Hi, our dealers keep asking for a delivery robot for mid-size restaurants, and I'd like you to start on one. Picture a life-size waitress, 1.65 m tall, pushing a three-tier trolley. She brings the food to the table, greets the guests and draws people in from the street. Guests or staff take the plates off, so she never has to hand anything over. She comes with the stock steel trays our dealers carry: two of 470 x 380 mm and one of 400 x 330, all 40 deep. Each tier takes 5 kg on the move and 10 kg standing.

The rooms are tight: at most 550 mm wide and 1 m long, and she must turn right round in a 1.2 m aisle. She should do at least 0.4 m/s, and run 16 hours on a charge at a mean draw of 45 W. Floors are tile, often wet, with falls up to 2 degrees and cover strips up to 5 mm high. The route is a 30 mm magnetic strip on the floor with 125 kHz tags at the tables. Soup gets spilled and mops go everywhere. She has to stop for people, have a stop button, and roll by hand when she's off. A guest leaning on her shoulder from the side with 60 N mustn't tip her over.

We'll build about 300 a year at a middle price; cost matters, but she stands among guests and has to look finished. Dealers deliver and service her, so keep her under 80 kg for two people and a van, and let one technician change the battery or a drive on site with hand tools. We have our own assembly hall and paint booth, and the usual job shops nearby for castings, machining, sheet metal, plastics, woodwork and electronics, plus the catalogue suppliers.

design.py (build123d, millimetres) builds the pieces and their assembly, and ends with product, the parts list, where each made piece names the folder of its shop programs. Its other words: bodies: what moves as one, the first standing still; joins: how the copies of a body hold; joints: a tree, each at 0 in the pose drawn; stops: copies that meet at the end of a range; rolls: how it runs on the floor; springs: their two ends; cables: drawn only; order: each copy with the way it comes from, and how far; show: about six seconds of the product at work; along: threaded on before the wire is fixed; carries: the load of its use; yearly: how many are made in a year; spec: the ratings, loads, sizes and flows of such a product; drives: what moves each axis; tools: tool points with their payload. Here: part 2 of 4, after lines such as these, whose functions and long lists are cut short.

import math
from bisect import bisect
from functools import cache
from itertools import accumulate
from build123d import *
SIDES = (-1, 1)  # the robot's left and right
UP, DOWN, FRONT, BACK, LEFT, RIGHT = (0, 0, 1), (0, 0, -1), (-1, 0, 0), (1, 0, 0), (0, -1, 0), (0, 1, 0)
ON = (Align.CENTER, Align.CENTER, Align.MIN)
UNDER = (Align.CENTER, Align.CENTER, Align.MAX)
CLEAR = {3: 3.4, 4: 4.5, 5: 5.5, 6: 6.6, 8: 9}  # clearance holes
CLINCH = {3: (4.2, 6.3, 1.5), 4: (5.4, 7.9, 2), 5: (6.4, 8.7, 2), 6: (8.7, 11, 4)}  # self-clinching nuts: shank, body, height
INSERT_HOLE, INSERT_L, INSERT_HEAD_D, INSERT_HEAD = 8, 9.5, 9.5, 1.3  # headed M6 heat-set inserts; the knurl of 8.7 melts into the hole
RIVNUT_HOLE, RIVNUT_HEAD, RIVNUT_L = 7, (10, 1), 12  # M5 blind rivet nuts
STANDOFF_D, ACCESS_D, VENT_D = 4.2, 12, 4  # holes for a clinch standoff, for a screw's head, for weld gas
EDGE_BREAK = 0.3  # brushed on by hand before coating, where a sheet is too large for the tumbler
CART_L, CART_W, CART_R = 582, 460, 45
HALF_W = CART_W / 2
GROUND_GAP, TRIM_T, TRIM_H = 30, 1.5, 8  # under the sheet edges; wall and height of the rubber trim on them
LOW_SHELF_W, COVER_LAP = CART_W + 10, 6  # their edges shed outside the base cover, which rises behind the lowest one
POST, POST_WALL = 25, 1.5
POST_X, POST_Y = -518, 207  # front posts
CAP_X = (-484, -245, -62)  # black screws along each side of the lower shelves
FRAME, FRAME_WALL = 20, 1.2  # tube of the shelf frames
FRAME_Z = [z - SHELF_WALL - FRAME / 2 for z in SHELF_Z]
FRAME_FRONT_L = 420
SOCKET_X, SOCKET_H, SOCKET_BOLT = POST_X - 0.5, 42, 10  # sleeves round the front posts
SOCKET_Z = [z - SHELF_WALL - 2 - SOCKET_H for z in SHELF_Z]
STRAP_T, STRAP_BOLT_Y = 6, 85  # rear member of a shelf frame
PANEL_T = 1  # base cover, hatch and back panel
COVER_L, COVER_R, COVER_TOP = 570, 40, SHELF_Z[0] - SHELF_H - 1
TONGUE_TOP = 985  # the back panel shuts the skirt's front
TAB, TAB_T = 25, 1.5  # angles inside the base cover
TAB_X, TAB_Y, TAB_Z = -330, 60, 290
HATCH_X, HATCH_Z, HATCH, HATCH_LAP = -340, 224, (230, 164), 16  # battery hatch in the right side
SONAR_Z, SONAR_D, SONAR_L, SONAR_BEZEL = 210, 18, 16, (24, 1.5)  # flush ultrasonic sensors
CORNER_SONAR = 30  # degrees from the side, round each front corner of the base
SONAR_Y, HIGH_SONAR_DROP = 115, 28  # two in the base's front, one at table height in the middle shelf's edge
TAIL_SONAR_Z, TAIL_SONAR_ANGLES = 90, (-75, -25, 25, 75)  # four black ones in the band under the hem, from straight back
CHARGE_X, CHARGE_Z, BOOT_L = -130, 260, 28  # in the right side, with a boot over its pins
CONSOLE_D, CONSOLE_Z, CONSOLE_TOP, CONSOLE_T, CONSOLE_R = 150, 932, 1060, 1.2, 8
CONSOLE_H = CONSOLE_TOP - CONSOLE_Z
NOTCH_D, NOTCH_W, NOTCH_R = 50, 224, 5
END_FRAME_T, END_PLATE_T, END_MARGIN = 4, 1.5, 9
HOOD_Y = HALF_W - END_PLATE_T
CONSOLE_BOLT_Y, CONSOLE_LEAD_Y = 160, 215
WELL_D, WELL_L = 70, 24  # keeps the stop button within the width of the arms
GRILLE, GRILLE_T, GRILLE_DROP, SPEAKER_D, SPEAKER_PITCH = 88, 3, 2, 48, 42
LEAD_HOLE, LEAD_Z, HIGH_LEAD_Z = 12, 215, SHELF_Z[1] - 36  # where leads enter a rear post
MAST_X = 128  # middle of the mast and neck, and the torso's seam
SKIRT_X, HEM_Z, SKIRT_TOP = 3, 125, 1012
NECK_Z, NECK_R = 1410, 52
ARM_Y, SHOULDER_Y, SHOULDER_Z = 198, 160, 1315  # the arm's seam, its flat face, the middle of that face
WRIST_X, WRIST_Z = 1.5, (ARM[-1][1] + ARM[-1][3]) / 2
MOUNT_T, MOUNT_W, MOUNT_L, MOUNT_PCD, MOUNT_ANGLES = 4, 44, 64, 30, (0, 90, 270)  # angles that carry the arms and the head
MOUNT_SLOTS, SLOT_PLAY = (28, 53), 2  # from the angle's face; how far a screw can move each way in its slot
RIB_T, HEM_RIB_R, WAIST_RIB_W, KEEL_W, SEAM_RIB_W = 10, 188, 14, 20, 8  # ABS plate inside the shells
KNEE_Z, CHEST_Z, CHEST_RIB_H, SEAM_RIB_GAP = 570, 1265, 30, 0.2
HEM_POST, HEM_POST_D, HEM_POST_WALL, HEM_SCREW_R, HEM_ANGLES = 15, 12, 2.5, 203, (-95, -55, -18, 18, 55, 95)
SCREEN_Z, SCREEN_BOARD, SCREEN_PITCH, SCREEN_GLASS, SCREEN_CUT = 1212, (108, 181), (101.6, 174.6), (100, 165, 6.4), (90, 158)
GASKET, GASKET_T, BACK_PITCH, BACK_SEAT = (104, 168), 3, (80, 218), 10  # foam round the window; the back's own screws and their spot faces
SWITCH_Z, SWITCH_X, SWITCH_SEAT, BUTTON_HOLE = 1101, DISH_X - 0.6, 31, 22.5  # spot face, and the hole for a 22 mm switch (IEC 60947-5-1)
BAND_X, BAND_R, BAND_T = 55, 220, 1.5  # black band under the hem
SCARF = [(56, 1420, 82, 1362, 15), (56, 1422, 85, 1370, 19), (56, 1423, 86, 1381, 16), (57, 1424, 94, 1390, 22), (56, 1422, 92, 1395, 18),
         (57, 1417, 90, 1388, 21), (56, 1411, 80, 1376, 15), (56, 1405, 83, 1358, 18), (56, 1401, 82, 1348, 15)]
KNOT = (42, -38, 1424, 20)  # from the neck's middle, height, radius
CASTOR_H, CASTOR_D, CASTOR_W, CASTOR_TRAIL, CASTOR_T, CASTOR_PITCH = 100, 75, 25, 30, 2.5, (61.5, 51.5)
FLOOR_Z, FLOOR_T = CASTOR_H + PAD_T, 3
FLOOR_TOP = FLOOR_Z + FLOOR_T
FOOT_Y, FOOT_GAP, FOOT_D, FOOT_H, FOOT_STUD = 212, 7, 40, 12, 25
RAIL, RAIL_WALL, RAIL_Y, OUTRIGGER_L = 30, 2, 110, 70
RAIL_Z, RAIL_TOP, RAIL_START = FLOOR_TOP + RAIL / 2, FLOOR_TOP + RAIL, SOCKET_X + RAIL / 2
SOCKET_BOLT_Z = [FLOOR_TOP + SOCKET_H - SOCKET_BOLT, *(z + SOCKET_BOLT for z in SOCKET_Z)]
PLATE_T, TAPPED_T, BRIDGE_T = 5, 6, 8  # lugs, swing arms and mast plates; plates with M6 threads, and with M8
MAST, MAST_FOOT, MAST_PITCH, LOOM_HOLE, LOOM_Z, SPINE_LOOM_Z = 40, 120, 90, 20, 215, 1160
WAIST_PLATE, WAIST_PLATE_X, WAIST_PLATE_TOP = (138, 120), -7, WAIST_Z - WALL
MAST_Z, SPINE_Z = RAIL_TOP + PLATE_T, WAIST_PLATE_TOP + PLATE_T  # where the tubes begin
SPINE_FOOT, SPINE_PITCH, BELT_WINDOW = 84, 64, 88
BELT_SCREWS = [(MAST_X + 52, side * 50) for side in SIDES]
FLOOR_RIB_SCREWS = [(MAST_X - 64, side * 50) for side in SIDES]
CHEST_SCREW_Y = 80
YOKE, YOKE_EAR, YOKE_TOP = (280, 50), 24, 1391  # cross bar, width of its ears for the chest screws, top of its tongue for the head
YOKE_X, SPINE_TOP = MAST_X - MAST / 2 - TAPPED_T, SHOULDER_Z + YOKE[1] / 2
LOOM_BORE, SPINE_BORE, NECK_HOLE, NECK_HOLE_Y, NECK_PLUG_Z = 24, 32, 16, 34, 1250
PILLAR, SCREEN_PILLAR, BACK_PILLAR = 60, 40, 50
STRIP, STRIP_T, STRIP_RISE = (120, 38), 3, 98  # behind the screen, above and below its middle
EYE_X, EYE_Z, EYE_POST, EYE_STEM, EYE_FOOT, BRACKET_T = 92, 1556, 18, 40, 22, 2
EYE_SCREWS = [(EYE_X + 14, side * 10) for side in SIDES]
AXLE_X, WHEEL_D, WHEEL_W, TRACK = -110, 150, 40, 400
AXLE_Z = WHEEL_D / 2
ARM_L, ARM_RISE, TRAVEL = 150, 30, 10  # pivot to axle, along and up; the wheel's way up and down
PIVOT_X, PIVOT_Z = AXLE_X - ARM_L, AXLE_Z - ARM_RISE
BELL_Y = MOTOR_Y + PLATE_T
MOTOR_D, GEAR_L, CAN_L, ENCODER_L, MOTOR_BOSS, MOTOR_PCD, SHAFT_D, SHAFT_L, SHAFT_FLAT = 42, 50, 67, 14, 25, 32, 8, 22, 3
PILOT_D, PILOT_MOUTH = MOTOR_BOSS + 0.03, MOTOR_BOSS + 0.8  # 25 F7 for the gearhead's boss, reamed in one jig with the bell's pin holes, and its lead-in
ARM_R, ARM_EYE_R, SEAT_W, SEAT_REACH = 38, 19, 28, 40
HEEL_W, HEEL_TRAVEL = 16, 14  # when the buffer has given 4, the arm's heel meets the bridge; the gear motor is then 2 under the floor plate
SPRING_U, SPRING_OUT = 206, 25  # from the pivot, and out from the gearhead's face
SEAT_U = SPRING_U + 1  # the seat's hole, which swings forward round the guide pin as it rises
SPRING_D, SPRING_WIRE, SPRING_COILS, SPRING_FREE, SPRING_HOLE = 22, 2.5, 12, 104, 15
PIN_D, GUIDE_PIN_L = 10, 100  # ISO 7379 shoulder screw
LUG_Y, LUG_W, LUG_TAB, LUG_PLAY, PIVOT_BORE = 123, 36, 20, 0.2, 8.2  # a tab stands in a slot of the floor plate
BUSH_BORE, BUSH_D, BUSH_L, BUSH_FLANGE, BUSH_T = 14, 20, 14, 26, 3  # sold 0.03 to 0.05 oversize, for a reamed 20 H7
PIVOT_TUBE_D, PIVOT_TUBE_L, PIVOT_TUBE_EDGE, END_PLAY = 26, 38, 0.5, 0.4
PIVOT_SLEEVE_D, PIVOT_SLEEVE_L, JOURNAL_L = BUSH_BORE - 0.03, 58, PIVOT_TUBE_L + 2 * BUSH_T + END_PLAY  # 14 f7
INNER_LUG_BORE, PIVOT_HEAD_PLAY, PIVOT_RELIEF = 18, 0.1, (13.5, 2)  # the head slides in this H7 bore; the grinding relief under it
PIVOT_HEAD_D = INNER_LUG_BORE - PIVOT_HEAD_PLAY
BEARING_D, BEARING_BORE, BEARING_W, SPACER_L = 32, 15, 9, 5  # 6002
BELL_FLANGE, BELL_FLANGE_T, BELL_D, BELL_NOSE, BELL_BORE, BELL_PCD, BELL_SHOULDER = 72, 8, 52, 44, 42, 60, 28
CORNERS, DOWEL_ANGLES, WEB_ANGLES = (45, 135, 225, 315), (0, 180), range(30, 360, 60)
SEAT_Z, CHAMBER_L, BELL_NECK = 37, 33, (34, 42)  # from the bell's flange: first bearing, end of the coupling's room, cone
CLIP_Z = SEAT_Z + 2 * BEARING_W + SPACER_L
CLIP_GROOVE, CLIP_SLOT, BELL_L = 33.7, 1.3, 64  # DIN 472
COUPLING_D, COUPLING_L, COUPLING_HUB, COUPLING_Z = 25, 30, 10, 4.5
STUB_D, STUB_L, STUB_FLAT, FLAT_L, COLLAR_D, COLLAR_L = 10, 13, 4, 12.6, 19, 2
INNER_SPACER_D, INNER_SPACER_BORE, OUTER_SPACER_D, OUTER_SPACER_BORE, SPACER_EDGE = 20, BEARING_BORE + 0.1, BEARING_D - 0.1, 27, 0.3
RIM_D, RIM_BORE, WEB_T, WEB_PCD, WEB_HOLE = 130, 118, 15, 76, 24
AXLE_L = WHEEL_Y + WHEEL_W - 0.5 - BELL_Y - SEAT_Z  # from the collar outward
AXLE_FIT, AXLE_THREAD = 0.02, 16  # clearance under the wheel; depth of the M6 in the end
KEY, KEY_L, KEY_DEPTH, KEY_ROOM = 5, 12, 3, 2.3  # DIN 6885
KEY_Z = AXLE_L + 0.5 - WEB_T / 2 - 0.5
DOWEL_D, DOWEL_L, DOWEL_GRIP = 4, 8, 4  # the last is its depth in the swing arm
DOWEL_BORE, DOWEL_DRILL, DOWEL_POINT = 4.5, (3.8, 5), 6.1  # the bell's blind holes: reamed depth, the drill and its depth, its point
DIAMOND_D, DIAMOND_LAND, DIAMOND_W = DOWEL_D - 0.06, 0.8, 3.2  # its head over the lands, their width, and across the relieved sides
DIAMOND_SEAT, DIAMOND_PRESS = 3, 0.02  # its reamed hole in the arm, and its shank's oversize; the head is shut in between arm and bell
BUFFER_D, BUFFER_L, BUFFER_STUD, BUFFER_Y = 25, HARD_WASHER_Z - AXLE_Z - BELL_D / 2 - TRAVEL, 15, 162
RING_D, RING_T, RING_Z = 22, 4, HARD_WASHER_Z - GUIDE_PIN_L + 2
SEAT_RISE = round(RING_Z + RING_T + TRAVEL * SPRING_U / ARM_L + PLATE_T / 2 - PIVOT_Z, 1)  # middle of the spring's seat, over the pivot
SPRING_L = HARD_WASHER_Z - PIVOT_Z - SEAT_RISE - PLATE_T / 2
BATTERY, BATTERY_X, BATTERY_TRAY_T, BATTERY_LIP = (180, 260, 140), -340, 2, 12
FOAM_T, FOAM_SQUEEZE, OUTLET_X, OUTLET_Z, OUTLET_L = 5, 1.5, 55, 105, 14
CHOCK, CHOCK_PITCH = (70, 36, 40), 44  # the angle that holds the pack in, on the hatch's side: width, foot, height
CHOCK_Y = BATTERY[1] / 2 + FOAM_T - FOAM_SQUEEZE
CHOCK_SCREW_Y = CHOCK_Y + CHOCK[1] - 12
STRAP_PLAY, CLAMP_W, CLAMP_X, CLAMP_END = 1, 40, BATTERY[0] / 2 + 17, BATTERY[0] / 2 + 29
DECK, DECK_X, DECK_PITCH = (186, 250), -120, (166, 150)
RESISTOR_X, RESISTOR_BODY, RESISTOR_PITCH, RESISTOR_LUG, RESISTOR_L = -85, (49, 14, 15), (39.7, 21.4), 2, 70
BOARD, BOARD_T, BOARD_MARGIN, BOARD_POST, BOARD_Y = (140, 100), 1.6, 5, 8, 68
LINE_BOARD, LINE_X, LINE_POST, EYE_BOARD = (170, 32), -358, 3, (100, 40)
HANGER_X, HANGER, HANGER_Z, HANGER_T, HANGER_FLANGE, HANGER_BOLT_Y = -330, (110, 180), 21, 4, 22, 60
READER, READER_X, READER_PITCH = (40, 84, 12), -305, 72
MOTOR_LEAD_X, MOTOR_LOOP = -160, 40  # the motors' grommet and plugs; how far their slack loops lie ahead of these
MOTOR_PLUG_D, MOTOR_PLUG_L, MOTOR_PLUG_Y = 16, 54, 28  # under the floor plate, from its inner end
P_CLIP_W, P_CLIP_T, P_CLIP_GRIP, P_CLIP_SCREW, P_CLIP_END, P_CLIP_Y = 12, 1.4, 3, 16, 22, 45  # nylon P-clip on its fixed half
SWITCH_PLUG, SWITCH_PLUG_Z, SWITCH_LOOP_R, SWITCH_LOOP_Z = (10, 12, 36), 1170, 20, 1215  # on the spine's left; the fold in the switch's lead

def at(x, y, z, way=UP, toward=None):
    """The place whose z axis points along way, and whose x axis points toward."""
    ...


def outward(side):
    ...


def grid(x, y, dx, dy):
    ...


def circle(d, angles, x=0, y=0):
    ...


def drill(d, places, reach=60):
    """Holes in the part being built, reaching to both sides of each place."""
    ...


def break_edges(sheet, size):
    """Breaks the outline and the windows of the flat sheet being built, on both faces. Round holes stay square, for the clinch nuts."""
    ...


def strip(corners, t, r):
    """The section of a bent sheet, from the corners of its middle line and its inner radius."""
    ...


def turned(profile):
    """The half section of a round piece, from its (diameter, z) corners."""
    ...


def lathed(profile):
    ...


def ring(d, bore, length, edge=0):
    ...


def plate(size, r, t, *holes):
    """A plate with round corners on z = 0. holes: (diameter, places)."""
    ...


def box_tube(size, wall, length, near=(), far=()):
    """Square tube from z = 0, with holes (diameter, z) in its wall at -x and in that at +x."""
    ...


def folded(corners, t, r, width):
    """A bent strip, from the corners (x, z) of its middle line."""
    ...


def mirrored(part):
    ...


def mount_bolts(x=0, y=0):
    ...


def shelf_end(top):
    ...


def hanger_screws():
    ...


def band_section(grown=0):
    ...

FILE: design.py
def tail_sonars(z=TAIL_SONAR_Z):
    return [Pos(BAND_X, 0, z) * Rot(0, 0, angle) * at(BAND_R, 0, 0, BACK) for angle in TAIL_SONAR_ANGLES]


def rolled_band():
    """The band before it is drilled."""
    with BuildPart() as band:
        extrude(band_section(), amount=HEM_Z - 1 - GROUND_GAP, dir=UP)
    return band.part


def make_bumper_band():
    with BuildPart() as band:
        add(rolled_band())
        drill(SONAR_D, tail_sonars(TAIL_SONAR_Z - GROUND_GAP), 5)
    return band.part


def edge_trim(section):
    """A rubber channel, pushed on a sheet's lower edge at z = 0."""
    with BuildPart() as channel:
        with BuildSketch(Plane.XY.offset(-TRIM_T)):
            add(section(TRIM_T))
        extrude(amount=TRIM_H, dir=UP)
        extrude(section(), amount=TRIM_H, dir=UP, mode=Mode.SUBTRACT)
    return channel.part


def make_hem_post():
    return ring(HEM_POST_D, HEM_POST_D - 2 * HEM_POST_WALL, HEM_POST)


def chock_screws(x=0):
    return [(x + side * CHOCK_PITCH / 2, CHOCK_SCREW_Y) for side in SIDES]


def make_battery_tray():
    """Its x axis points to the hatch. The pack slides in against its lip."""
    t = BATTERY_TRAY_T
    lip = -(BATTERY[1] + t) / 2
    with BuildPart() as tray:
        add(folded([(lip, BATTERY_LIP), (lip, t / 2), (CHOCK_Y + CHOCK[1], t / 2)], t, t, 2 * CLAMP_END))
        drill(CLINCH[6][0], [(0, side * CLAMP_X) for side in SIDES])
        drill(CLINCH[5][0], [(y, x) for x, y in chock_screws()])
    return tray.part


def make_battery_chock():
    """Its origin is under the face that carries the pad."""
    t, (width, foot, height) = BRACKET_T, CHOCK
    with BuildPart() as chock:
        add(folded([(t / 2, height), (t / 2, t / 2), (foot, t / 2)], t, t, width))
        drill(CLEAR[5], [(y - CHOCK_Y, x) for x, y in chock_screws()], 5)
    return chock.part


# Drive unit; round pieces have z along the axle, outward


def swing_arm_holes():
    """Motor screws, bell screws, and dowel and diamond pin, as (x, z) from the pivot."""
    return [circle(pcd, angles, ARM_L, ARM_RISE) for pcd, angles in ((MOTOR_PCD, CORNERS), (BELL_PCD, CORNERS), (BELL_PCD, DOWEL_ANGLES))]


@cache
def make_right_swing_arm():
    t, near, far = PLATE_T, SEAT_U - SEAT_W / 2, SEAT_U + SEAT_W / 2
    bend, relief = SEAT_RISE - 2 * t, SEAT_RISE - 3 * t
    reach, slope = math.hypot(ARM_L, ARM_RISE), math.atan2(ARM_RISE, ARM_L)
    rise = math.asin((ARM_RISE + HEEL_TRAVEL) / reach) - slope
    heel = round((RAIL_TOP - PIVOT_Z - (ARM_L + HEEL_W / 2) * math.sin(rise)) / math.cos(rise), 1)
    tangent = [90 + math.degrees(slope + math.asin((ARM_R - ARM_EYE_R) / reach))]
    with BuildPart() as arm:
        with BuildSketch(Plane.XZ):
            Circle(ARM_EYE_R)
            with Locations((ARM_L, ARM_RISE)):
                Circle(ARM_R)
            Polygon((0, -ARM_EYE_R), (far, -ARM_EYE_R), (far, bend), (near, bend), (near, relief), (ARM_L, relief),
                    *circle(2 * ARM_R, tangent, ARM_L, ARM_RISE), *circle(2 * ARM_EYE_R, tangent), align=None)
            Polygon((ARM_L - ARM_R / 2, ARM_RISE), (ARM_L + ARM_R / 2, ARM_RISE), (ARM_L + HEEL_W / 2, heel), (ARM_L - HEEL_W / 2, heel), align=None)
        extrude(amount=t, dir=RIGHT)
        with BuildSketch(Plane.YZ.offset(near)):  # spring seat
            add(strip([(t / 2, bend), (t / 2, SEAT_RISE), (SEAT_REACH, SEAT_RISE)], t, t))
        extrude(amount=SEAT_W, dir=BACK)
        drill(SPRING_HOLE, [(SEAT_U, SPRING_OUT, SEAT_RISE)], t)
        motor, bell, (dowel, diamond) = swing_arm_holes()
        sizes = (CLEAR[4], CLEAR[5], DOWEL_D, DIAMOND_SEAT, PIVOT_TUBE_D + 0.2)
        for d, places in zip(sizes, (motor, bell, [dowel], [diamond], [(0, 0)])):
            drill(d, [at(x, 0, z, RIGHT) for x, z in places], t)
        with Locations(at(ARM_L, 0, ARM_RISE, LEFT)):
            CounterSinkHole(PILOT_D / 2, PILOT_MOUTH / 2, t, counter_sink_angle=90)
    return arm.part


def make_left_swing_arm():
    return mirrored(make_right_swing_arm())


def make_pivot_tube():
    return ring(PIVOT_TUBE_D, BUSH_D, PIVOT_TUBE_L, PIVOT_TUBE_EDGE)


def make_pivot_sleeve():
    """Its tip, which bears on the outer lug, is z = 0."""
    (neck, width), edge, mouth = PIVOT_RELIEF, PIVOT_TUBE_EDGE, PIVOT_BORE + 2 * SPACER_EDGE
    journal = [(PIVOT_SLEEVE_D - 2 * edge, 0), (PIVOT_SLEEVE_D, edge), (PIVOT_SLEEVE_D, JOURNAL_L - width), (neck, JOURNAL_L - width), (neck, JOURNAL_L)]
    head = [(PIVOT_HEAD_D - 2 * edge, JOURNAL_L), (PIVOT_HEAD_D, JOURNAL_L + edge), (PIVOT_HEAD_D, PIVOT_SLEEVE_L - edge), (PIVOT_HEAD_D - 2 * edge, PIVOT_SLEEVE_L)]
    bore = [(mouth, PIVOT_SLEEVE_L), (PIVOT_BORE, PIVOT_SLEEVE_L - SPACER_EDGE), (PIVOT_BORE, SPACER_EDGE), (mouth, 0)]
    return lathed(journal + head + bore)


def bell_outside():
    return [(BELL_FLANGE - 1, 0), (BELL_FLANGE, 0.5), (BELL_FLANGE, BELL_FLANGE_T - 0.5), (BELL_FLANGE - 1, BELL_FLANGE_T), (BELL_D, BELL_FLANGE_T),
            (BELL_D, BELL_NECK[0]), (BELL_NOSE, BELL_NECK[1]), (BELL_NOSE, BELL_L - 1), (BELL_NOSE - 2, BELL_L)]


def bell_seat():
    """32 H7 for two 6002 bearings."""
    return [(BEARING_D + 1.6, BELL_L), (BEARING_D, BELL_L - 0.8), (BEARING_D, SEAT_Z), (BELL_SHOULDER, SEAT_Z)]


def bell_chamber():
    return [(BELL_SHOULDER, CHAMBER_L), (BELL_BORE, CHAMBER_L), (BELL_BORE, 1), (BELL_BORE + 2, 0)]


def make_bell():
    pin_hole = lathed([(0, 0), (DOWEL_D, 0), (DOWEL_D, DOWEL_BORE), (DOWEL_DRILL[0], DOWEL_BORE), DOWEL_DRILL, (0, DOWEL_POINT)])
    with BuildPart() as bell:
        revolve(turned(bell_outside() + bell_seat() + bell_chamber()), axis=Axis.Z)
        with Locations((0, 0, CLIP_Z)):
            Cylinder(CLIP_GROOVE / 2, CLIP_SLOT, align=ON, mode=Mode.SUBTRACT)
        drill(5, circle(BELL_PCD, CORNERS), BELL_FLANGE_T)
        with Locations(*circle(BELL_PCD, DOWEL_ANGLES)):
            add(pin_hole, mode=Mode.SUBTRACT)
    return bell.part


def axle_stub():
    tip = -COLLAR_L - STUB_L
    return [(STUB_D - 1, tip), (STUB_D, tip + 0.5), (STUB_D, -COLLAR_L), (COLLAR_D, -COLLAR_L)]


def axle_journal():
    """Ground to 15 k5 under the bearings."""
    seats = CLIP_Z - SEAT_Z
    return [(COLLAR_D, 0), (BEARING_BORE, 0), (BEARING_BORE, seats), (BEARING_BORE - AXLE_FIT, seats + 0.5), (BEARING_BORE - AXLE_FIT, AXLE_L - 0.5), (BEARING_BORE - 1, AXLE_L)]


def make_axle():
    with BuildPart() as axle:
        revolve(turned([(0, -COLLAR_L - STUB_L), *axle_stub(), *axle_journal(), (0, AXLE_L)]), axis=Axis.Z)
        with BuildSketch(Plane.YZ.offset(BEARING_BORE / 2 - KEY_DEPTH)):
            with Locations((0, KEY_Z)):
                SlotOverall(KEY_L, KEY, rotation=90)
        extrude(amount=KEY, mode=Mode.SUBTRACT)
        with Locations((STUB_FLAT, 0, FLAT_L - STUB_L - COLLAR_L)):  # flat for the coupling's D bore
            Box(STUB_D, STUB_D, STUB_L, align=(Align.MIN, Align.CENTER, Align.MAX), mode=Mode.SUBTRACT)
        with Locations((0, 0, AXLE_L)):
            Cylinder(6 / 2, AXLE_THREAD, align=UNDER, mode=Mode.SUBTRACT)
            Cylinder(5 / 2, AXLE_THREAD + 3, align=UNDER, mode=Mode.SUBTRACT)
    return axle.part


def make_inner_spacer():
    return ring(INNER_SPACER_D, INNER_SPACER_BORE, SPACER_L, SPACER_EDGE)


def make_outer_spacer():
    return ring(OUTER_SPACER_D, OUTER_SPACER_BORE, SPACER_L, SPACER_EDGE)


def make_spring():
    return ring(SPRING_D, SPRING_D - 2 * SPRING_WIRE, SPRING_L)


def make_rebound_ring():
    return ring(RING_D, PIN_D - 0.4, RING_T)  # stretched over the guide pin


# Rack and base cover


def make_rear_post():
    return box_tube(POST, POST_WALL, CONSOLE_Z - FLOOR_TOP, [(LEAD_HOLE, LEAD_Z - FLOOR_TOP), (RIVNUT_HOLE, TAB_Z - FLOOR_TOP), (LEAD_HOLE, HIGH_LEAD_Z - FLOOR_TOP)])


def rung(access, bolt, y):
    """A rail between the rear posts. The heads of its two screws pass the near wall."""
    length = CART_W - 2 * POST
    return box_tube(POST, POST_WALL, length, *([(d, length / 2 + side * y) for side in SIDES] for d in (access, CLEAR[bolt])))


def make_foot_rung():
    return rung(15, 8, RAIL_Y)


def make_tier_rung():
    return rung(ACCESS_D, 6, STRAP_BOLT_Y)


def make_top_rung():
    return rung(ACCESS_D, 6, CONSOLE_BOLT_Y)


def strap_screws():
    return [(side * STRAP_BOLT_Y, z) for z in FRAME_Z[:2] for side in SIDES]


def make_back_panel(edge=EDGE_BREAK):
    with BuildPart() as panel:
        with BuildSketch():
            with Locations((0, COVER_TOP + 1)):
                Rectangle(CART_W - 6 * POST_WALL, CONSOLE_Z - COVER_TOP - 1, align=(Align.CENTER, Align.MIN))
            with Locations((0, TONGUE_TOP)):
                RectangleRounded(NOTCH_W - 2, 200, 30, align=(Align.CENTER, Align.MAX))
        extrude(amount=PANEL_T)
        break_edges(panel, edge)
        drill(ACCESS_D, strap_screws())
    return panel.part


def make_front_post():
    return box_tube(POST, POST_WALL, SOCKET_Z[2] + SOCKET_H - FLOOR_TOP, *([(d, z - FLOOR_TOP) for z in SOCKET_BOLT_Z] for d in (ACCESS_D, CLEAR[6])))


def make_side_bar():
    return box_tube(FRAME, FRAME_WALL, -POST - STRAP_T - RAIL_START, far=[(RIVNUT_HOLE, x - RAIL_START) for x in CAP_X])


def make_top_side_bar():
    return box_tube(FRAME, FRAME_WALL, -CONSOLE_D - RAIL_START, [(VENT_D, 100)])


def make_front_bar():
    return box_tube(FRAME, FRAME_WALL, FRAME_FRONT_L)


def make_rear_strap():
    return plate((2 * POST_Y + FRAME, FRAME), 2, STRAP_T, (6, [(side * STRAP_BOLT_Y, 0) for side in SIDES]))


def hatch_screws(x=HATCH_X, z=HATCH_Z):
    return grid(x, z, HATCH[0] + HATCH_LAP, HATCH[1] + HATCH_LAP)


def cover_section(grown=0):
    x, y = PANEL_T / 2 - COVER_L, HALF_W + PANEL_T / 2
    return strip([(0, -y), (x, -y), (x, y), (0, y)], PANEL_T + 2 * grown, COVER_R - grown)


def corner_sonars():
    places = []
    for side in SIDES:
        way = Vector(-math.sin(math.radians(CORNER_SONAR)), side * math.cos(math.radians(CORNER_SONAR)))
        centre = Vector(PANEL_T + COVER_R - COVER_L, side * (HALF_W - COVER_R), SONAR_Z)
        places.append(at(*(centre + way * (COVER_R + PANEL_T)), tuple(way), UP))
    return places


def front_sonars():
    return [at(-COVER_L, side * SONAR_Y, SONAR_Z, FRONT) for side in SIDES]


def rolled_cover():
    """The base cover before its corners are drilled."""
    y = HALF_W + PANEL_T / 2
    with BuildPart() as cover:
        with BuildSketch(Plane.XY.offset(GROUND_GAP)):
            add(cover_section())
        extrude(amount=COVER_TOP + COVER_LAP - GROUND_GAP, dir=UP)
        with Locations((0, 0, COVER_TOP)):  # the lap ends with the shelf
            Box(-2 * shelf_end(False), LOW_SHELF_W, COVER_LAP, align=ON, mode=Mode.SUBTRACT)
        with BuildSketch(Plane.XZ.offset(-y)):
            with Locations((HATCH_X, HATCH_Z)):
                RectangleRounded(*HATCH, 15)
        extrude(amount=PANEL_T, both=True, mode=Mode.SUBTRACT)
        drill(CLINCH[4][0], [at(u, y, z, RIGHT) for u, z in hatch_screws()], PANEL_T)
        drill(16.2, [at(CHARGE_X, y, CHARGE_Z, RIGHT)], PANEL_T)  # GX16 socket
        drill(SONAR_D, front_sonars(), 2 * PANEL_T)
    return cover.part


def make_base_cover():
    """Its rear ends and the hatch's opening are broken; the trim and the lowest shelf cover its other edges."""
    with BuildPart() as cover:
        add(rolled_cover())
        ends = cover.edges().filter_by(Axis.Z).group_by(Axis.X)[-1]
        opening = [e for face in cover.faces().filter_by(Plane.XZ) for rim in face.inner_wires() for e in rim.edges() if not e.is_closed]
        chamfer([*ends, *opening], EDGE_BREAK)
        drill(SONAR_D, corner_sonars(), 5)
    return cover.part


def make_cover_tab():
    """The leg along z is spot welded to the cover."""
    with BuildPart() as tab:
        add(folded([(TAB_T / 2, TAB), (TAB_T / 2, TAB_T / 2), (TAB, TAB_T / 2)], TAB_T, TAB_T, TAB))
        drill(CLEAR[5], [(TAB / 2, 0)])
    return tab.part


def make_hatch(edge=EDGE_BREAK):
    with BuildPart() as hatch:
        add(plate([s + 2 * HATCH_LAP for s in HATCH], 10, PANEL_T, (CLEAR[4], hatch_screws(0, 0))))
        break_edges(hatch, edge)
    return hatch.part


# Console; its origin is under the middle of its back


def console_profile(inset):
    """Seen from its end, about its middle."""
    with BuildSketch() as profile:
        Rectangle(CONSOLE_D - 2 * inset, CONSOLE_H - 2 * inset)
        fillet(profile.vertices().group_by(Axis.Y)[-1], CONSOLE_R - inset)
    return profile.sketch


def waist_notch():
    with BuildSketch() as notch:
        RectangleRounded(2 * NOTCH_D, NOTCH_W, NOTCH_R)
    return notch.sketch


def make_hood():
    h = CONSOLE_T / 2
    with BuildPart() as hood:
        add(folded([(h - CONSOLE_D, 0), (h - CONSOLE_D, CONSOLE_H - h), (-h, CONSOLE_H - h), (-h, 0)], CONSOLE_T, CONSOLE_R - CONSOLE_T, 2 * HOOD_Y))
        extrude(waist_notch(), amount=CONSOLE_H, mode=Mode.SUBTRACT)
        drill(LEAD_HOLE, [at(0, side * ARM_Y, WRIST_Z - CONSOLE_Z, BACK) for side in SIDES], 5)
    return hood.part


def make_notch_wall():
    x, y = -NOTCH_D - CONSOLE_T / 2, (NOTCH_W + CONSOLE_T) / 2
    with BuildPart() as wall:
        extrude(strip([(0, -y), (x, -y), (x, y), (0, y)], CONSOLE_T, NOTCH_R), amount=CONSOLE_H, dir=UP)
        with BuildSketch(Plane.XZ):
            with Locations((-CONSOLE_D / 2, CONSOLE_H / 2)):
                add(console_profile(CONSOLE_T))
        extrude(amount=HALF_W, both=True, mode=Mode.INTERSECT)
    return wall.part


def console_bolts():
    return [(-POST / 2, side * CONSOLE_BOLT_Y) for side in SIDES]


def make_console_floor():
    with BuildPart() as floor:
        with BuildSketch():
            with Locations((-CONSOLE_D / 2, 0)):
                Rectangle(CONSOLE_D - 2 * CONSOLE_T, 2 * HOOD_Y)
            add(waist_notch(), mode=Mode.SUBTRACT)
        extrude(amount=CONSOLE_T)
        drill(CLINCH[6][0], console_bolts())
        drill(LEAD_HOLE, [(-POST / 2, side * CONSOLE_LEAD_Y) for side in SIDES])
    return floor.part


def end_screws():
    return [(i * (CONSOLE_D / 2 - END_MARGIN), j * (CONSOLE_H / 2 - END_MARGIN)) for i in (-1, 0, 1) for j in (-1, 0, 1) if i or j]


def speaker_screws():
    return grid(0, -GRILLE_DROP, SPEAKER_PITCH, SPEAKER_PITCH)


def make_end_frame():
    with BuildPart() as frame:
        with BuildSketch():
            add(console_profile(CONSOLE_T))
            RectangleRounded(CONSOLE_D - 4 * END_MARGIN + 4, CONSOLE_H - 4 * END_MARGIN + 4, 8, mode=Mode.SUBTRACT)
        extrude(amount=END_FRAME_T)
        drill(4, end_screws())
    return frame.part


def end_plate(*holes):
    with BuildPart() as end:
        extrude(console_profile(0), amount=END_PLATE_T)
        for d, places in ((CLEAR[4], end_screws()), *holes):
            drill(d, places)
    return end.part


def make_speaker_plate():
    return end_plate((SPEAKER_D - 2, [(0, -GRILLE_DROP)]), (CLEAR[3], speaker_screws()))


def make_stop_plate():
    return end_plate((WELL_D - 2 * END_PLATE_T, [(0, 0)]))


def make_stop_well():
    return ring(WELL_D, WELL_D - 2 * END_PLATE_T, WELL_L)


def make_well_floor():
    return ring(WELL_D, BUTTON_HOLE, END_PLATE_T)


def make_grille():
    with BuildPart() as grille:
        add(plate((GRILLE, GRILLE), 3, GRILLE_T, (CLEAR[3], grid(0, 0, SPEAKER_PITCH, SPEAKER_PITCH)), (8, [(0, 0)])))
        with BuildSketch():
            for radius in (SPEAKER_D / 2 - 3.5, SPEAKER_D / 4 - 0.5):
                bridge = math.degrees(4.5 / radius)
                for start in CORNERS:
                    SlotArc(CenterArc((0, 0), radius, start + bridge, 90 - 2 * bridge), 5.5)
        extrude(amount=GRILLE_T, mode=Mode.SUBTRACT)
    return grille.part


# Mast and spine


def spine_screws(x=0):
    return grid(x, 0, SPINE_PITCH, SPINE_PITCH)


def waist_screws():
    return [(x - MAST_X, y) for x, y in BELT_SCREWS + FLOOR_RIB_SCREWS]


def make_mast_foot():
    return plate((MAST_FOOT, MAST_FOOT), 10, PLATE_T, (CLEAR[8], grid(0, 0, MAST_PITCH, MAST_PITCH)))


def make_mast_tube():
    return box_tube(MAST, RAIL_WALL, WAIST_PLATE_TOP - TAPPED_T - MAST_Z, [(LOOM_HOLE, LOOM_Z - MAST_Z)])


def make_waist_plate():
    with BuildPart() as waist:
        with Locations((WAIST_PLATE_X, 0)):
            add(plate(WAIST_PLATE, 10, TAPPED_T))
        drill(LOOM_BORE, [(0, 0)])
        drill(6, spine_screws())
        drill(5, waist_screws())
    return waist.part

def make_spine_foot():
    return plate((SPINE_FOOT, SPINE_FOOT), 8, PLATE_T, (CLEAR[6], spine_screws()), (SPINE_BORE, [(0, 0)]))


def make_spine_tube():
    return box_tube(MAST, RAIL_WALL, SPINE_TOP - SPINE_Z, far=[(LOOM_HOLE, SPINE_LOOM_Z - SPINE_Z)])


def yoke_threads():
    """For the mounts of the arms and the head, as (y, z) from the middle between the shoulders."""
    return [place for slot in MOUNT_SLOTS for place in (*((side * (SHOULDER_Y - INSERT_HEAD - slot), 0) for side in SIDES), (0, NECK_Z - INSERT_HEAD - slot - SHOULDER_Z))]


def make_yoke():
    """Lies on the spine's front. Every screw that holds an arm, the head or the chest to it goes in from behind."""
    drop = SHOULDER_Z - CHEST_Z
    with BuildPart() as yoke:
        with BuildSketch() as outline:
            Rectangle(*YOKE)
            Rectangle(MOUNT_W, YOKE_TOP - SHOULDER_Z, align=(Align.CENTER, Align.MIN))
            with GridLocations(2 * CHEST_SCREW_Y, 0, 2, 1):
                Rectangle(YOKE_EAR, drop + YOKE_EAR / 2, align=(Align.CENTER, Align.MAX))
            fillet(outline.vertices(), 6)
            with Locations(*[(side * CHEST_SCREW_Y, -drop) for side in SIDES]):
                SlotCenterToCenter(2 * SLOT_PLAY, CLEAR[6], rotation=90, mode=Mode.SUBTRACT)
        extrude(amount=TAPPED_T)
        drill(6, yoke_threads())
    return yoke.part


def make_mount():
    """Its origin is in the middle of the face that bears on three inserts; its slotted leg lies on the yoke's back."""
    t, leg = MOUNT_T, (MOUNT_T - MAST) / 2
    with BuildPart() as mount:
        add(folded([(leg, -MOUNT_L), (leg, -t / 2), (MOUNT_PCD / 2 + 9, -t / 2)], t, t, MOUNT_W))
        fillet(mount.edges().filter_by(Axis.Z).group_by(Axis.X)[-1], MOUNT_W / 2 - 4)
        drill(CLEAR[6], mount_bolts(), 2 * t)
        with BuildSketch(Plane.YZ.offset(leg)):
            with Locations(*[(0, -slot) for slot in MOUNT_SLOTS]):
                SlotCenterToCenter(2 * SLOT_PLAY, CLEAR[6], rotation=90)
        extrude(amount=t, both=True, mode=Mode.SUBTRACT)
    return mount.part


def strip_threads(pitch):
    return [(side * pitch[0] / 2, pitch[1] / 2 - STRIP_RISE) for side in SIDES]


def make_screen_strip():
    """The upper one; the lower one is turned round."""
    return plate(STRIP, 4, STRIP_T, (3, strip_threads(SCREEN_PITCH)), (4, strip_threads(BACK_PITCH)))


# Electrics


def board_holes(size, x=0, y=0):
    return grid(x, y, size[0] - 2 * BOARD_MARGIN, size[1] - 2 * BOARD_MARGIN)


def board(size):
    return plate(size, 3, BOARD_T, (3.2, board_holes(size)))


def make_drive_board():
    return board(BOARD)


def make_control_board():
    return board(BOARD)


def make_line_board():
    return board(LINE_BOARD)


def make_eye_board():
    return board(EYE_BOARD)


def deck_standoffs(x=0):
    return [place for side in SIDES for place in board_holes(BOARD, x, side * BOARD_Y)]


def resistor_screws(x=0):
    return [(x + side * RESISTOR_PITCH[0] / 2, side * RESISTOR_PITCH[1] / 2) for side in SIDES]


def make_deck():
    return plate(DECK, 8, BRACKET_T, (CLEAR[4], grid(0, 0, *DECK_PITCH)), (STANDOFF_D, deck_standoffs()), (LOOM_HOLE, [(MOTOR_LEAD_X - DECK_X, 0)]),
                 (CLINCH[3][0], resistor_screws(RESISTOR_X - DECK_X)))


def make_battery_strap():
    """A hoop that stays on the tray; the pack slides through it."""
    t, leg, top = BRACKET_T, (BATTERY[0] + BRACKET_T) / 2 + STRAP_PLAY, BATTERY[2] + STRAP_PLAY + BRACKET_T / 2
    with BuildPart() as strap:
        add(folded([(-CLAMP_END, t / 2), (-leg, t / 2), (-leg, top), (leg, top), (leg, t / 2), (CLAMP_END, t / 2)], t, t, CLAMP_W))
        drill(CLEAR[6], [(side * CLAMP_X, 0) for side in SIDES], 5)
    return strap.part


def make_battery_pad():
    return plate((CHOCK[0] - 6, CHOCK[2] - 12), 5, FOAM_T)


def reader_screws(x=0):
    return [(x, side * READER_PITCH / 2) for side in SIDES]


def make_hanger():
    """Of plastic, so that the fields of the floor strip and the tag reader pass through it."""
    t, leg, top = HANGER_T, (HANGER[0] - HANGER_T) / 2, FLOOR_Z - HANGER_Z - HANGER_T / 2
    end = HANGER[0] / 2 + HANGER_FLANGE
    with BuildPart() as hanger:
        add(folded([(-end, top), (-leg, top), (-leg, t / 2), (leg, t / 2), (leg, top), (end, top)], t, t, HANGER[1]))
        drill(CLEAR[4], [(x - HANGER_X, y, top) for x, y in hanger_screws()] + reader_screws(READER_X - HANGER_X), 5)
        drill(CLEAR[3], board_holes(LINE_BOARD[::-1], LINE_X - HANGER_X), 5)
    return hanger.part


def make_eye_bracket():
    """Its origin is under its front face."""
    t, rise = BRACKET_T, EYE_Z - NECK_Z - RIB_T
    with BuildPart() as bracket:
        add(folded([(EYE_FOOT, t / 2), (t / 2, t / 2), (t / 2, rise)], t, t, EYE_STEM))
        with BuildSketch(Plane.YZ):
            with Locations((0, rise)):
                RectangleRounded(EYE_BOARD[0] + 4, EYE_BOARD[1] + 4, 5)
        extrude(amount=t)
        drill(STANDOFF_D, [at(0, y, z, BACK) for y, z in board_holes(EYE_BOARD, 0, rise)], 5)
        drill(CLEAR[4], [(x - EYE_X, y) for x, y in EYE_SCREWS], 5)
    return bracket.part


# Standard parts

SCREW_HEADS = {"ISO4762": {4: (7, 4), 5: (8.5, 5), 6: (10, 6), 8: (13, 8)}, "ISO7380": {3: (5.7, 1.65), 4: (7.6, 2.2), 5: (9.5, 2.75), 6: (10.5, 3.3), 8: (14, 4.4)},
               "TAPPING": {3.5: (6.6, 2.9)}}
NUTS = {"ISO4032": {3: (5.5, 2.4)}, "ISO4035": {8: (13, 4)}, "ISO10511": {3: (5.5, 2.4, 4), 6: (10, 5.2, 7), 8: (13, 6.8, 9.2)}}
WASHERS = {4: (9, 4.3, 0.8), 5: (10, 5.3, 1), 6: (12, 6.4, 1.6), 10: (20, 10.5, 2)}


def screw(kind, d, length):
    head, height = SCREW_HEADS[kind][d] if kind in SCREW_HEADS else (d, 0)
    with BuildPart() as part:
        Cylinder(d / 2, length, align=UNDER)
        chamfer(part.edges().group_by(Axis.Z)[0], 0.35 * d if kind == "TAPPING" else 0.1 * d)
        if height:
            Cylinder(head / 2, height, align=ON)
            fillet(part.edges().group_by(Axis.Z)[-1], (0.1 if kind == "ISO4762" else 0.7) * height)
        with BuildSketch(Plane.XY.offset(height)):
            if kind == "TAPPING":
                Rectangle(0.7 * d, 0.2 * d)
                Rectangle(0.2 * d, 0.7 * d)
            else:
                RegularPolygon((0.4 if kind == "ISO4762" else 0.3 if height else 0.25) * d, 6, major_radius=False)
        extrude(amount=-0.55 * (height or d), mode=Mode.SUBTRACT)
    return part.part


def nut(d, flats, height, collar=0):
    with BuildPart() as part:
        with BuildSketch():
            RegularPolygon(flats / 2, 6, major_radius=False)
        extrude(amount=height)
        if collar:
            Cylinder(0.46 * flats, collar, align=ON)
        Hole(d / 2)
    return part.part


@cache
def standard(code):
    kind, size = code.split()
    d, length = [*map(float, size.lstrip("M").split("x")), 0][:2]
    if kind in NUTS:
        return nut(d, *NUTS[kind][d])
    if kind == "ISO7089":
        return ring(*WASHERS[d])
    if kind == "ISO2338":
        return lathed([(0, 0), (d - 0.8, 0), (d, 0.4), (d, length - 0.4), (d - 0.8, length), (0, length)])
    if kind == "HEATSET":
        return lathed([(d, INSERT_HEAD), (INSERT_HEAD_D, INSERT_HEAD), (INSERT_HEAD_D, 0), (INSERT_HOLE, 0), (INSERT_HOLE, -length), (d, -length)])
    if kind == "RIVNUT":
        return lathed([(d + 0.6, RIVNUT_HEAD[1]), RIVNUT_HEAD, (RIVNUT_HEAD[0], 0), (RIVNUT_HOLE, 0), (RIVNUT_HOLE, -length), (d, -length), (d, 5.5 - length), (d + 0.6, 5.5 - length)])
    if kind == "STANDOFF":
        return ring(STANDOFF_D, d, length)
    if kind == "CLINCH":
        shank, body, height = CLINCH[d]
        return lathed([(d, -0.9), (shank, -0.9), (shank, 0), (body, 0), (body, height), (d, height)])
    return screw(kind, d, length)


def shoulder_screw(length):
    """ISO 7379: the shoulder's end is z = 0, and the M8 thread points down."""
    with BuildPart() as pin:
        revolve(turned([(0, -13), (6.5, -13), (8, -12.25), (8, -2.8), (6.25, -2.8), (6.25, 0), (PIN_D - 0.6, 0), (PIN_D - 0.04, 0.3), (PIN_D - 0.04, length),
                        (16, length), (16, length + 6.4), (14.8, length + 7), (0, length + 7)]), axis=Axis.Z)
        with BuildSketch(Plane.XY.offset(length + 7)):
            RegularPolygon(2.5, 6, major_radius=False)
        extrude(amount=-4.2, mode=Mode.SUBTRACT)
    return pin.part


def make_diamond_pin():
    """Its shank is pressed in under z = 0, with x toward the round dowel."""
    shank, head, edge = DIAMOND_SEAT + DIAMOND_PRESS, DOWEL_L - DOWEL_GRIP, 0.4
    with BuildPart() as pin:
        revolve(turned([(0, -DOWEL_GRIP), (shank - 2 * edge, -DOWEL_GRIP), (shank, edge - DOWEL_GRIP), (shank, 0),
                        (DIAMOND_D, 0), (DIAMOND_D, head - edge), (DIAMOND_D - 2 * edge, head), (0, head)]), axis=Axis.Z)
        land = math.sqrt(DIAMOND_D ** 2 - DIAMOND_LAND ** 2) / 2
        with BuildSketch():
            Polygon((DOWEL_D, 0), (DOWEL_D, DOWEL_D), (DIAMOND_LAND / 2, land), (DIAMOND_W / 2, DIAMOND_LAND), (DIAMOND_W / 2, 0), align=None)
            mirror(about=Plane.XZ)
            mirror(about=Plane.YZ)
        extrude(amount=head, dir=UP, mode=Mode.SUBTRACT)
    return pin.part


def make_bush():
    end = BUSH_T - BUSH_L
    return lathed([(BUSH_BORE, end), (BUSH_D - 0.8, end), (BUSH_D, end + 0.4), (BUSH_D, 0), (BUSH_FLANGE, 0), (BUSH_FLANGE, BUSH_T), (BUSH_BORE, BUSH_T)])


def make_inner_race():
    return ring(20.4, BEARING_BORE, BEARING_W, 0.3)


def make_outer_race():
    """With its balls and seals, which lie back from the faces."""
    return lathed([(20.6, 0.4), (27, 0.4), (27, 0), (BEARING_D - 0.6, 0), (BEARING_D, 0.3), (BEARING_D, BEARING_W - 0.3), (BEARING_D - 0.6, BEARING_W),
                   (27, BEARING_W), (27, BEARING_W - 0.4), (20.6, BEARING_W - 0.4)])


def make_circlip():
    with BuildPart() as clip:
        with BuildSketch():
            Circle(CLIP_GROOVE / 2)
            with Locations((0, -0.6)):
                Circle(CLIP_GROOVE / 2 - 2.6, mode=Mode.SUBTRACT)
            with Locations((-5.4, -12.8), (5.4, -12.8)):
                Circle(2.5)
                Circle(1.25, mode=Mode.SUBTRACT)
            Rectangle(6.6, CLIP_GROOVE, align=(Align.CENTER, Align.MAX), mode=Mode.SUBTRACT)
        extrude(amount=1.2)
    return clip.part


def make_key():
    with BuildPart() as key:
        with BuildSketch():
            SlotOverall(KEY_L, KEY)
        extrude(amount=KEY)
    return key.part


def grommet(hole, bore, panel, barb=2):
    """The panel lies under z = 0."""
    return lathed([(bore, 1.5), (hole + 3, 1.5), (hole + 4, 0), (hole, 0), (hole, -panel), (hole + 2 * barb, -panel), (hole + 2 * barb - 1, -panel - 1.5), (bore, -panel - 1.5)])


def tube_plug(size, wall):
    """The tube's end is z = 0."""
    with BuildPart() as plug:
        with BuildSketch():
            RectangleRounded(size, size, 2 * wall)
        extrude(amount=2.5)
        with BuildSketch():
            RectangleRounded(size - 2 * wall, size - 2 * wall, wall)
            RectangleRounded(size - 2 * wall - 4, size - 2 * wall - 4, 1, mode=Mode.SUBTRACT)
        extrude(amount=-11)
    return plug.part


def cable_tie(bundle):
    with BuildPart() as tie:
        add(ring(bundle + 2.2, bundle, 2.5))
        with Locations((0, bundle / 2 + 0.5, 0)):
            Box(4.5, 4.5, 3.5, align=(Align.CENTER, Align.MIN, Align.MIN))
    return tie.part


def make_pillar():
    return nut(4, 7, PILLAR)


def stud_pillar(d, flats, length):
    """Its stud points down from z = 0."""
    with BuildPart() as pillar:
        with BuildSketch():
            RegularPolygon(flats / 2, 6, major_radius=False)
        extrude(amount=length)
        Cylinder(d / 2, 2 * d, align=UNDER)
        with Locations((0, 0, length)):
            Hole(d / 2, 2 * d)
    return pillar.part


def make_thumb_screw():
    """DIN 464, M5 x 10."""
    return lathed([(0, -10), (4, -10), (5, -9.5), (5, 0), (10, 0), (10, 7.5), (20, 7.5), (20, 11), (19, 11.5), (0, 11.5)])


def make_lead_clip():
    """Its adhesive face is z = 0, and the lead runs along y."""
    with BuildPart() as clip:
        Box(16, 16, 1.5, align=ON)
        with BuildSketch(Plane.XZ):
            Polygon((-4.5, 0), (4, 0), (4, 1.5), (-3, 1.5), (-3, 6.5), (4, 6.5), (4, 8), (-4.5, 8), align=None)
        extrude(amount=4, both=True)
    return clip.part


def make_p_clip():
    """Its lower leg lies on z = 0, and what it holds runs along y."""
    t, r, bend = P_CLIP_T, (MOTOR_PLUG_D + P_CLIP_T) / 2, 1 + P_CLIP_T / 2
    axis, upper = r + t / 2, P_CLIP_GRIP - t / 2
    fall = math.degrees(math.asin((axis - upper - bend) / (r + bend)))
    knee = (r + bend) * math.cos(math.radians(fall))
    with BuildPart() as clip:
        with BuildLine(Plane.XZ) as path:
            Line((P_CLIP_END, t / 2), (0, t / 2))
            CenterArc((0, axis), r, -90, -270 - fall)
            CenterArc((knee, upper + bend), bend, 180 - fall, 90 + fall)
            Line((knee, upper), (P_CLIP_END, upper))
        with BuildSketch(Plane((P_CLIP_END, 0, t / 2), RIGHT, FRONT)):
            Rectangle(P_CLIP_W, t)
        sweep(path=path.line)
        drill(WASHERS[5][1], [(P_CLIP_SCREW, 0)], 5)
        fillet(clip.edges().filter_by(Axis.Z).group_by(Axis.X)[-1], 0.4 * P_CLIP_W)
    return clip.part


def make_foot_stud():
    """The top of the foot's base is z = 0."""
    return lathed([(0, 3 - FOOT_H), (8, 3 - FOOT_H), (8, FOOT_STUD - 0.75), (6.5, FOOT_STUD), (0, FOOT_STUD)])


def make_foot_base():
    with BuildPart() as base:
        with Locations((0, 0, -FOOT_H)):
            Cylinder(FOOT_D / 2, 4, align=ON)
            fillet(base.edges().sort_by(Axis.Z)[-1], 1.6)
            chamfer(base.edges().sort_by(Axis.Z)[0], 0.6)
            with Locations((0, 0, 4)):
                Cone(9, 8.1, 2, align=ON)
        with BuildSketch():
            RegularPolygon(14 / 2, 6, major_radius=False)
        extrude(amount=-FOOT_H / 2)
        add(make_foot_stud(), mode=Mode.SUBTRACT)
    return base.part


# Bought units


def make_gearhead():
    with BuildPart() as box:
        Cylinder(MOTOR_D / 2, GEAR_L, align=UNDER)
        chamfer(box.edges().filter_by(GeomType.CIRCLE), 0.4)
        Cylinder(MOTOR_BOSS / 2, 2.5, align=ON)
        drill(4, circle(MOTOR_PCD, CORNERS), 8)
        drill(SHAFT_D + 0.2, [(0, 0)], 8)
    return box.part


def make_motor():
    with BuildPart() as motor:
        Cylinder(MOTOR_D / 2 - 0.1, CAN_L, align=UNDER)
        fillet(motor.edges().group_by(Axis.Z)[0], 1.2)
        Cylinder(0.45 * MOTOR_D, CAN_L + ENCODER_L, align=UNDER)  # encoder under its cap
        with Locations((-MOTOR_D / 2, 0, -CAN_L - ENCODER_L / 2)):  # outlet of the leads
            Box(8, 16, 8)
    return motor.part


def make_motor_shaft():
    with BuildPart() as shaft:
        revolve(turned([(0, -8), (SHAFT_D, -8), (SHAFT_D, SHAFT_L - 0.4), (SHAFT_D - 0.8, SHAFT_L), (0, SHAFT_L)]), axis=Axis.Z)
        with Locations((SHAFT_FLAT, 0, SHAFT_L)):
            Box(SHAFT_D, SHAFT_D, 16, align=(Align.MIN, Align.CENTER, Align.MAX), mode=Mode.SUBTRACT)
    return shaft.part


def jaws(angles):
    with BuildSketch() as sectors:
        for a in angles:
            Polygon((0, 0), *circle(2 * COUPLING_D, (a - 22.5, a + 22.5)), align=None)
        Circle(COUPLING_D / 2, mode=Mode.INTERSECT)
        Circle(6.5, mode=Mode.SUBTRACT)
    return sectors.sketch


def coupling_hub(bore, flat, angles):
    with BuildPart() as hub:
        add(ring(COUPLING_D, bore, COUPLING_HUB))
        with Locations((flat + 0.02, 0, 0)):
            Box(2, bore, COUPLING_HUB, align=(Align.MIN, Align.CENTER, Align.MIN))
        extrude(jaws(angles), amount=COUPLING_L - COUPLING_HUB - 1, dir=UP)
        drill(4, [at(COUPLING_D / 2, 0, COUPLING_HUB / 2, BACK)], COUPLING_D / 2)
    return hub.part


def make_spider():
    with BuildPart() as spider:
        with BuildSketch():
            Circle(6.5)
            add(jaws(CORNERS))
            Circle(STUB_D / 2 + 0.25, mode=Mode.SUBTRACT)
        extrude(amount=COUPLING_L - 2 * COUPLING_HUB, dir=UP)
    return spider.part


def make_wheel():
    web = WHEEL_W - WEB_T
    with BuildPart() as wheel:
        revolve(turned([(RIM_D, 0), (RIM_D, WHEEL_W), (BEARING_BORE + 1, WHEEL_W), (BEARING_BORE, WHEEL_W - 0.5), (BEARING_BORE, web + 0.5), (BEARING_BORE + 1, web),
                        (RIM_BORE - 8, web), (RIM_BORE, web - 4), (RIM_BORE, 1), (RIM_BORE + 2, 0)]), axis=Axis.Z)
        drill(WEB_HOLE, circle(WEB_PCD, WEB_ANGLES))
        Box(BEARING_BORE / 2 + KEY_ROOM, KEY, WHEEL_W, align=(Align.MIN, Align.CENTER, Align.MIN), mode=Mode.SUBTRACT)
    return wheel.part


def make_tyre():
    with BuildPart() as tyre:
        Cylinder(WHEEL_D / 2, WHEEL_W, align=ON)
        fillet(tyre.edges().filter_by(GeomType.CIRCLE), 6)
        Hole(RIM_D / 2)
    return tyre.part


def make_buffer():
    """Its stud points down from z = 0."""
    return lathed([(0, -BUFFER_STUD), (8, -BUFFER_STUD), (8, 0), (BUFFER_D, 0), (BUFFER_D, BUFFER_L - 2), (BUFFER_D - 4, BUFFER_L), (0, BUFFER_L)])


def make_castor_plate():
    with BuildPart() as top:
        with Locations((0, 0, -CASTOR_T)):
            add(plate((77, 67), 6, CASTOR_T, (8.2, grid(0, 0, *CASTOR_PITCH))))
        revolve(turned([(0, -CASTOR_T), (36, -CASTOR_T), (46, -6.5), (10, -6.5), (10, -14.2), (15, -14.2), (10, -16.5), (0, -16.5)]), axis=Axis.Z)  # ball race and king pin
    return top.part


def castor_axle():
    return at(CASTOR_TRAIL, 0, CASTOR_D / 2 - CASTOR_H, RIGHT)


def make_castor_fork():
    crown, low = -11.5, CASTOR_D / 2 - CASTOR_H
    with BuildPart() as fork:
        with BuildSketch(Plane.YZ):
            add(strip([(-17.25, -CASTOR_H), (-17.25, crown - CASTOR_T / 2), (17.25, crown - CASTOR_T / 2), (17.25, -CASTOR_H)], CASTOR_T, 3.75))
        extrude(amount=CASTOR_D, both=True)
        with BuildSketch(Plane.XZ):
            Polygon((-25, crown), (-25, crown - 9), (CASTOR_TRAIL - 6.5, low - 8), (CASTOR_TRAIL + 10, low + 2.5), (25, crown), align=None)
            with Locations((CASTOR_TRAIL, low)):
                Circle(10.5)
        extrude(amount=CASTOR_W, both=True, mode=Mode.INTERSECT)
        with Locations((0, 0, crown)):
            Cone(25, 23, 4.8, align=ON)  # lower ball race
        drill(10.2, [(0, 0, crown)], 10)
        with Locations(castor_axle()):
            Cylinder(4, 50)
        for side in SIDES:
            with BuildSketch(Plane(at(CASTOR_TRAIL, side * 18.5, low, outward(side)))):
                RegularPolygon(6.4, 6, major_radius=False)
            extrude(amount=5.2)
    return fork.part


def make_castor_wheel():
    half = [(8.2, 15.8), (18, 15.8), (18, 5), (50, 5), (50, 11.7), (57, 11.7), (57, CASTOR_W / 2), (CASTOR_D, CASTOR_W / 2)]
    with BuildPart() as wheel:
        revolve(turned(half + [(d, -z) for d, z in reversed(half)]), axis=Axis.Z)
        fillet(wheel.edges().filter_by(GeomType.CIRCLE).sort_by(SortBy.RADIUS)[-2:], 4)
    return wheel.part


def make_battery():
    with BuildPart() as pack:
        Box(*BATTERY, align=ON)
        fillet(pack.edges(), 4)
        with Locations(at(OUTLET_X, BATTERY[1] / 2, OUTLET_Z, RIGHT)):  # shrouded XT60 outlet, with the lead's plug in it
            Box(16, 8, OUTLET_L, align=ON)
    return pack.part


def make_brake_resistor():
    with BuildPart() as resistor:
        Box(*RESISTOR_BODY, align=ON)
        fillet(resistor.edges().filter_by(Axis.X).group_by(Axis.Z)[-1], 5)
        with Locations(*resistor_screws()):
            Box(RESISTOR_BODY[0] - RESISTOR_PITCH[0], RESISTOR_PITCH[1] - RESISTOR_BODY[1] + 0.2, RESISTOR_LUG, align=ON)
        drill(3.2, resistor_screws())
        with Locations(at(0, 0, RESISTOR_BODY[2] / 2, BACK)):  # terminals
            Cylinder(1.5, RESISTOR_L)
    return resistor.part


def make_tag_reader():
    with BuildPart() as reader:
        add(plate(READER[:2], 5, READER[2]))
        drill(4, reader_screws(), 8)
    return reader.part


def make_sonar():
    """The panel's face is z = 0. A ribbed rubber sleeve on its body grips the hole."""
    d, t = SONAR_BEZEL
    return lathed([(0, t - 0.3), (15, t - 0.3), (15, t), (d - 2, t), (d, 0), (SONAR_D, 0), (SONAR_D, 1 - SONAR_L), (SONAR_D - 2, -SONAR_L), (0, -SONAR_L)])


def make_screen():
    """The back of its board is z = 0."""
    with BuildPart() as screen:
        add(plate(SCREEN_BOARD, 3, BOARD_T, (3.2, grid(0, 0, *SCREEN_PITCH))))
        with Locations((0, 0, BOARD_T)):
            Box(*SCREEN_GLASS, align=ON)
        Box(70, 110, 5, align=UNDER)  # its chips and socket
    return screen.part


def make_neck_plug():
    """JST SM pair, which stands along z."""
    with BuildPart() as pair:
        Box(6, 10.5, 26)
        with Locations((3, 0, 0)):  # latch
            Box(4, 4, 12)
    return pair.part


def make_switch_plug():
    """Mini-Fit pair, which stands along z."""
    with BuildPart() as pair:
        Box(*SWITCH_PLUG)
        with Locations((SWITCH_PLUG[0] / 2, 0, 0)):  # latch
            Box(7, 4, 14)
    return pair.part


def make_motor_plug():
    """A moulded pair, pushed together. The end of its fixed half is z = 0."""
    half = [(0, 0), (10, 0), (MOTOR_PLUG_D, 9), (MOTOR_PLUG_D, MOTOR_PLUG_L / 2 - 1), (MOTOR_PLUG_D - 2, MOTOR_PLUG_L / 2 - 0.5)]
    return lathed(half + [(d, MOTOR_PLUG_L - z) for d, z in reversed(half)])


def make_speaker():
    """The gasket's face is z = 0, and the sound goes to +z."""
    with BuildPart() as speaker:
        with Locations((0, 0, -2)):
            add(plate((52, 52), 5, 2, (CLEAR[3], grid(0, 0, SPEAKER_PITCH, SPEAKER_PITCH))))
        revolve(turned([(0, -2), (SPEAKER_D - 1, -2), (44, -20), (38, -20), (38, -23), (40, -23), (40, -31), (38, -31), (38, -34), (0, -34)]), axis=Axis.Z)
        revolve(turned([(0, 0), (44, 0), (44, -1), (36, -1), (17, -14), (10, -11.5), (0, -10.5)]), axis=Axis.Z, mode=Mode.SUBTRACT)  # cone and dust cap
        with Locations((0, -22, -19)):
            Box(10, 5, 2)  # terminals
    return speaker.part


def button_body():
    """Collar and M22 barrel of a panel switch; the panel's face is z = 0."""
    return lathed([(0, -16), (22, -16), (22, 0), (30, 0), (30, 8), (27, 9.5), (18.3, 9.5), (18.3, 2), (0, 2)])


def contact_blocks(count):
    with BuildPart() as blocks:
        Box(30, 32, 6, align=UNDER)
        with GridLocations(10, 0, count, 1):
            Box(9.7, 38, 30, align=UNDER)
        with Locations((0, 0, -30)), GridLocations(10, 28, count, 2):
            Cylinder(3.2, 4, mode=Mode.SUBTRACT)  # terminal screws
    return blocks.part


def make_stop_head():
    with BuildPart() as head:
        with Locations((0, 0, 20)):
            Cylinder(20, 19, align=ON)
        fillet(head.edges().group_by(Axis.Z)[-1], 9)
        with Locations((0, 0, 7)):
            Cylinder(9, 14, align=ON)
    return head.part


def make_switch_handle():
    with BuildPart() as handle:
        with Locations((0, 0, 2.2)):
            Cylinder(9, 7.8, align=ON)
        with BuildSketch(Plane.XY.offset(10)):
            RectangleRounded(8, 30, 3.5)
        extrude(amount=17, taper=3)
    return handle.part


def make_charge_socket():
    """GX16; the panel's back is z = 0."""
    with BuildPart() as socket:
        revolve(turned([(0, -7.5), (16, -7.5), (16, -2.5), (19, -2.5), (19, 0), (16, 0), (16, 11.5), (13.2, 11.5), (13.2, 1), (0, 1)]), axis=Axis.Z)
        with Locations((0, 0, -12)), PolarLocations(3.8, 3):
            Cylinder(1, 21.5, align=ON)
    return socket.part


def make_charge_boot():
    """Shrunk over the socket's back and its lead; it has the socket's origin."""
    return lathed([(16, -2.5), (18.5, -2.5), (18.5, -14), (8, 5 - BOOT_L), (8, -BOOT_L), (5, -BOOT_L), (5, 6 - BOOT_L), (16, -13)])


def make_scarf():
    """Its origin is on the floor, under the neck. Hoops run round the neck through its folds, and are lofted to an outer and an inner face."""
    rows, folds = SCARF[:-1] + SCARF[:0:-1], []
    for k, (r0, z0, r1, z1, thick) in enumerate(rows):
        out = Vector(*circle(2, [360 * k / len(rows)])[0])
        top, hem = out * r0 + Vector(0, 0, z0), out * r1 + Vector(0, 0, z1)
        fold, reach = Plane((top + hem) / 2, hem - top, out.cross(Vector(UP))), (hem - top).length / 2 + 4
        folds.append([fold.from_local_coords((u * reach, v * thick / 2)) for u, v in circle(2, range(0, 361, 30))])
    hoops = [Wire([Edge.make_spline(list(points), periodic=True, parameters=list(range(len(rows) + 1)))]) for points in zip(*folds)]
    with BuildPart() as scarf:
        add(Solid(Shell([*Shell.make_loft(hoops[:7]).faces(), *Shell.make_loft(hoops[6:]).faces()])))
        with Locations(KNOT[:3]):
            Sphere(KNOT[3])
    return scarf.part


# Places. Of a pair, the left one comes first.

FLIP = Rot(180, 0, 0)


def drive(side, z=0):
    """On a wheel's axis, z outward from the bell's flange."""
    return at(AXLE_X, side * (BELL_Y + z), AXLE_Z, outward(side))


def pivot(side, y, way=1):
    return at(PIVOT_X, side * y, PIVOT_Z, outward(side * way), UP)
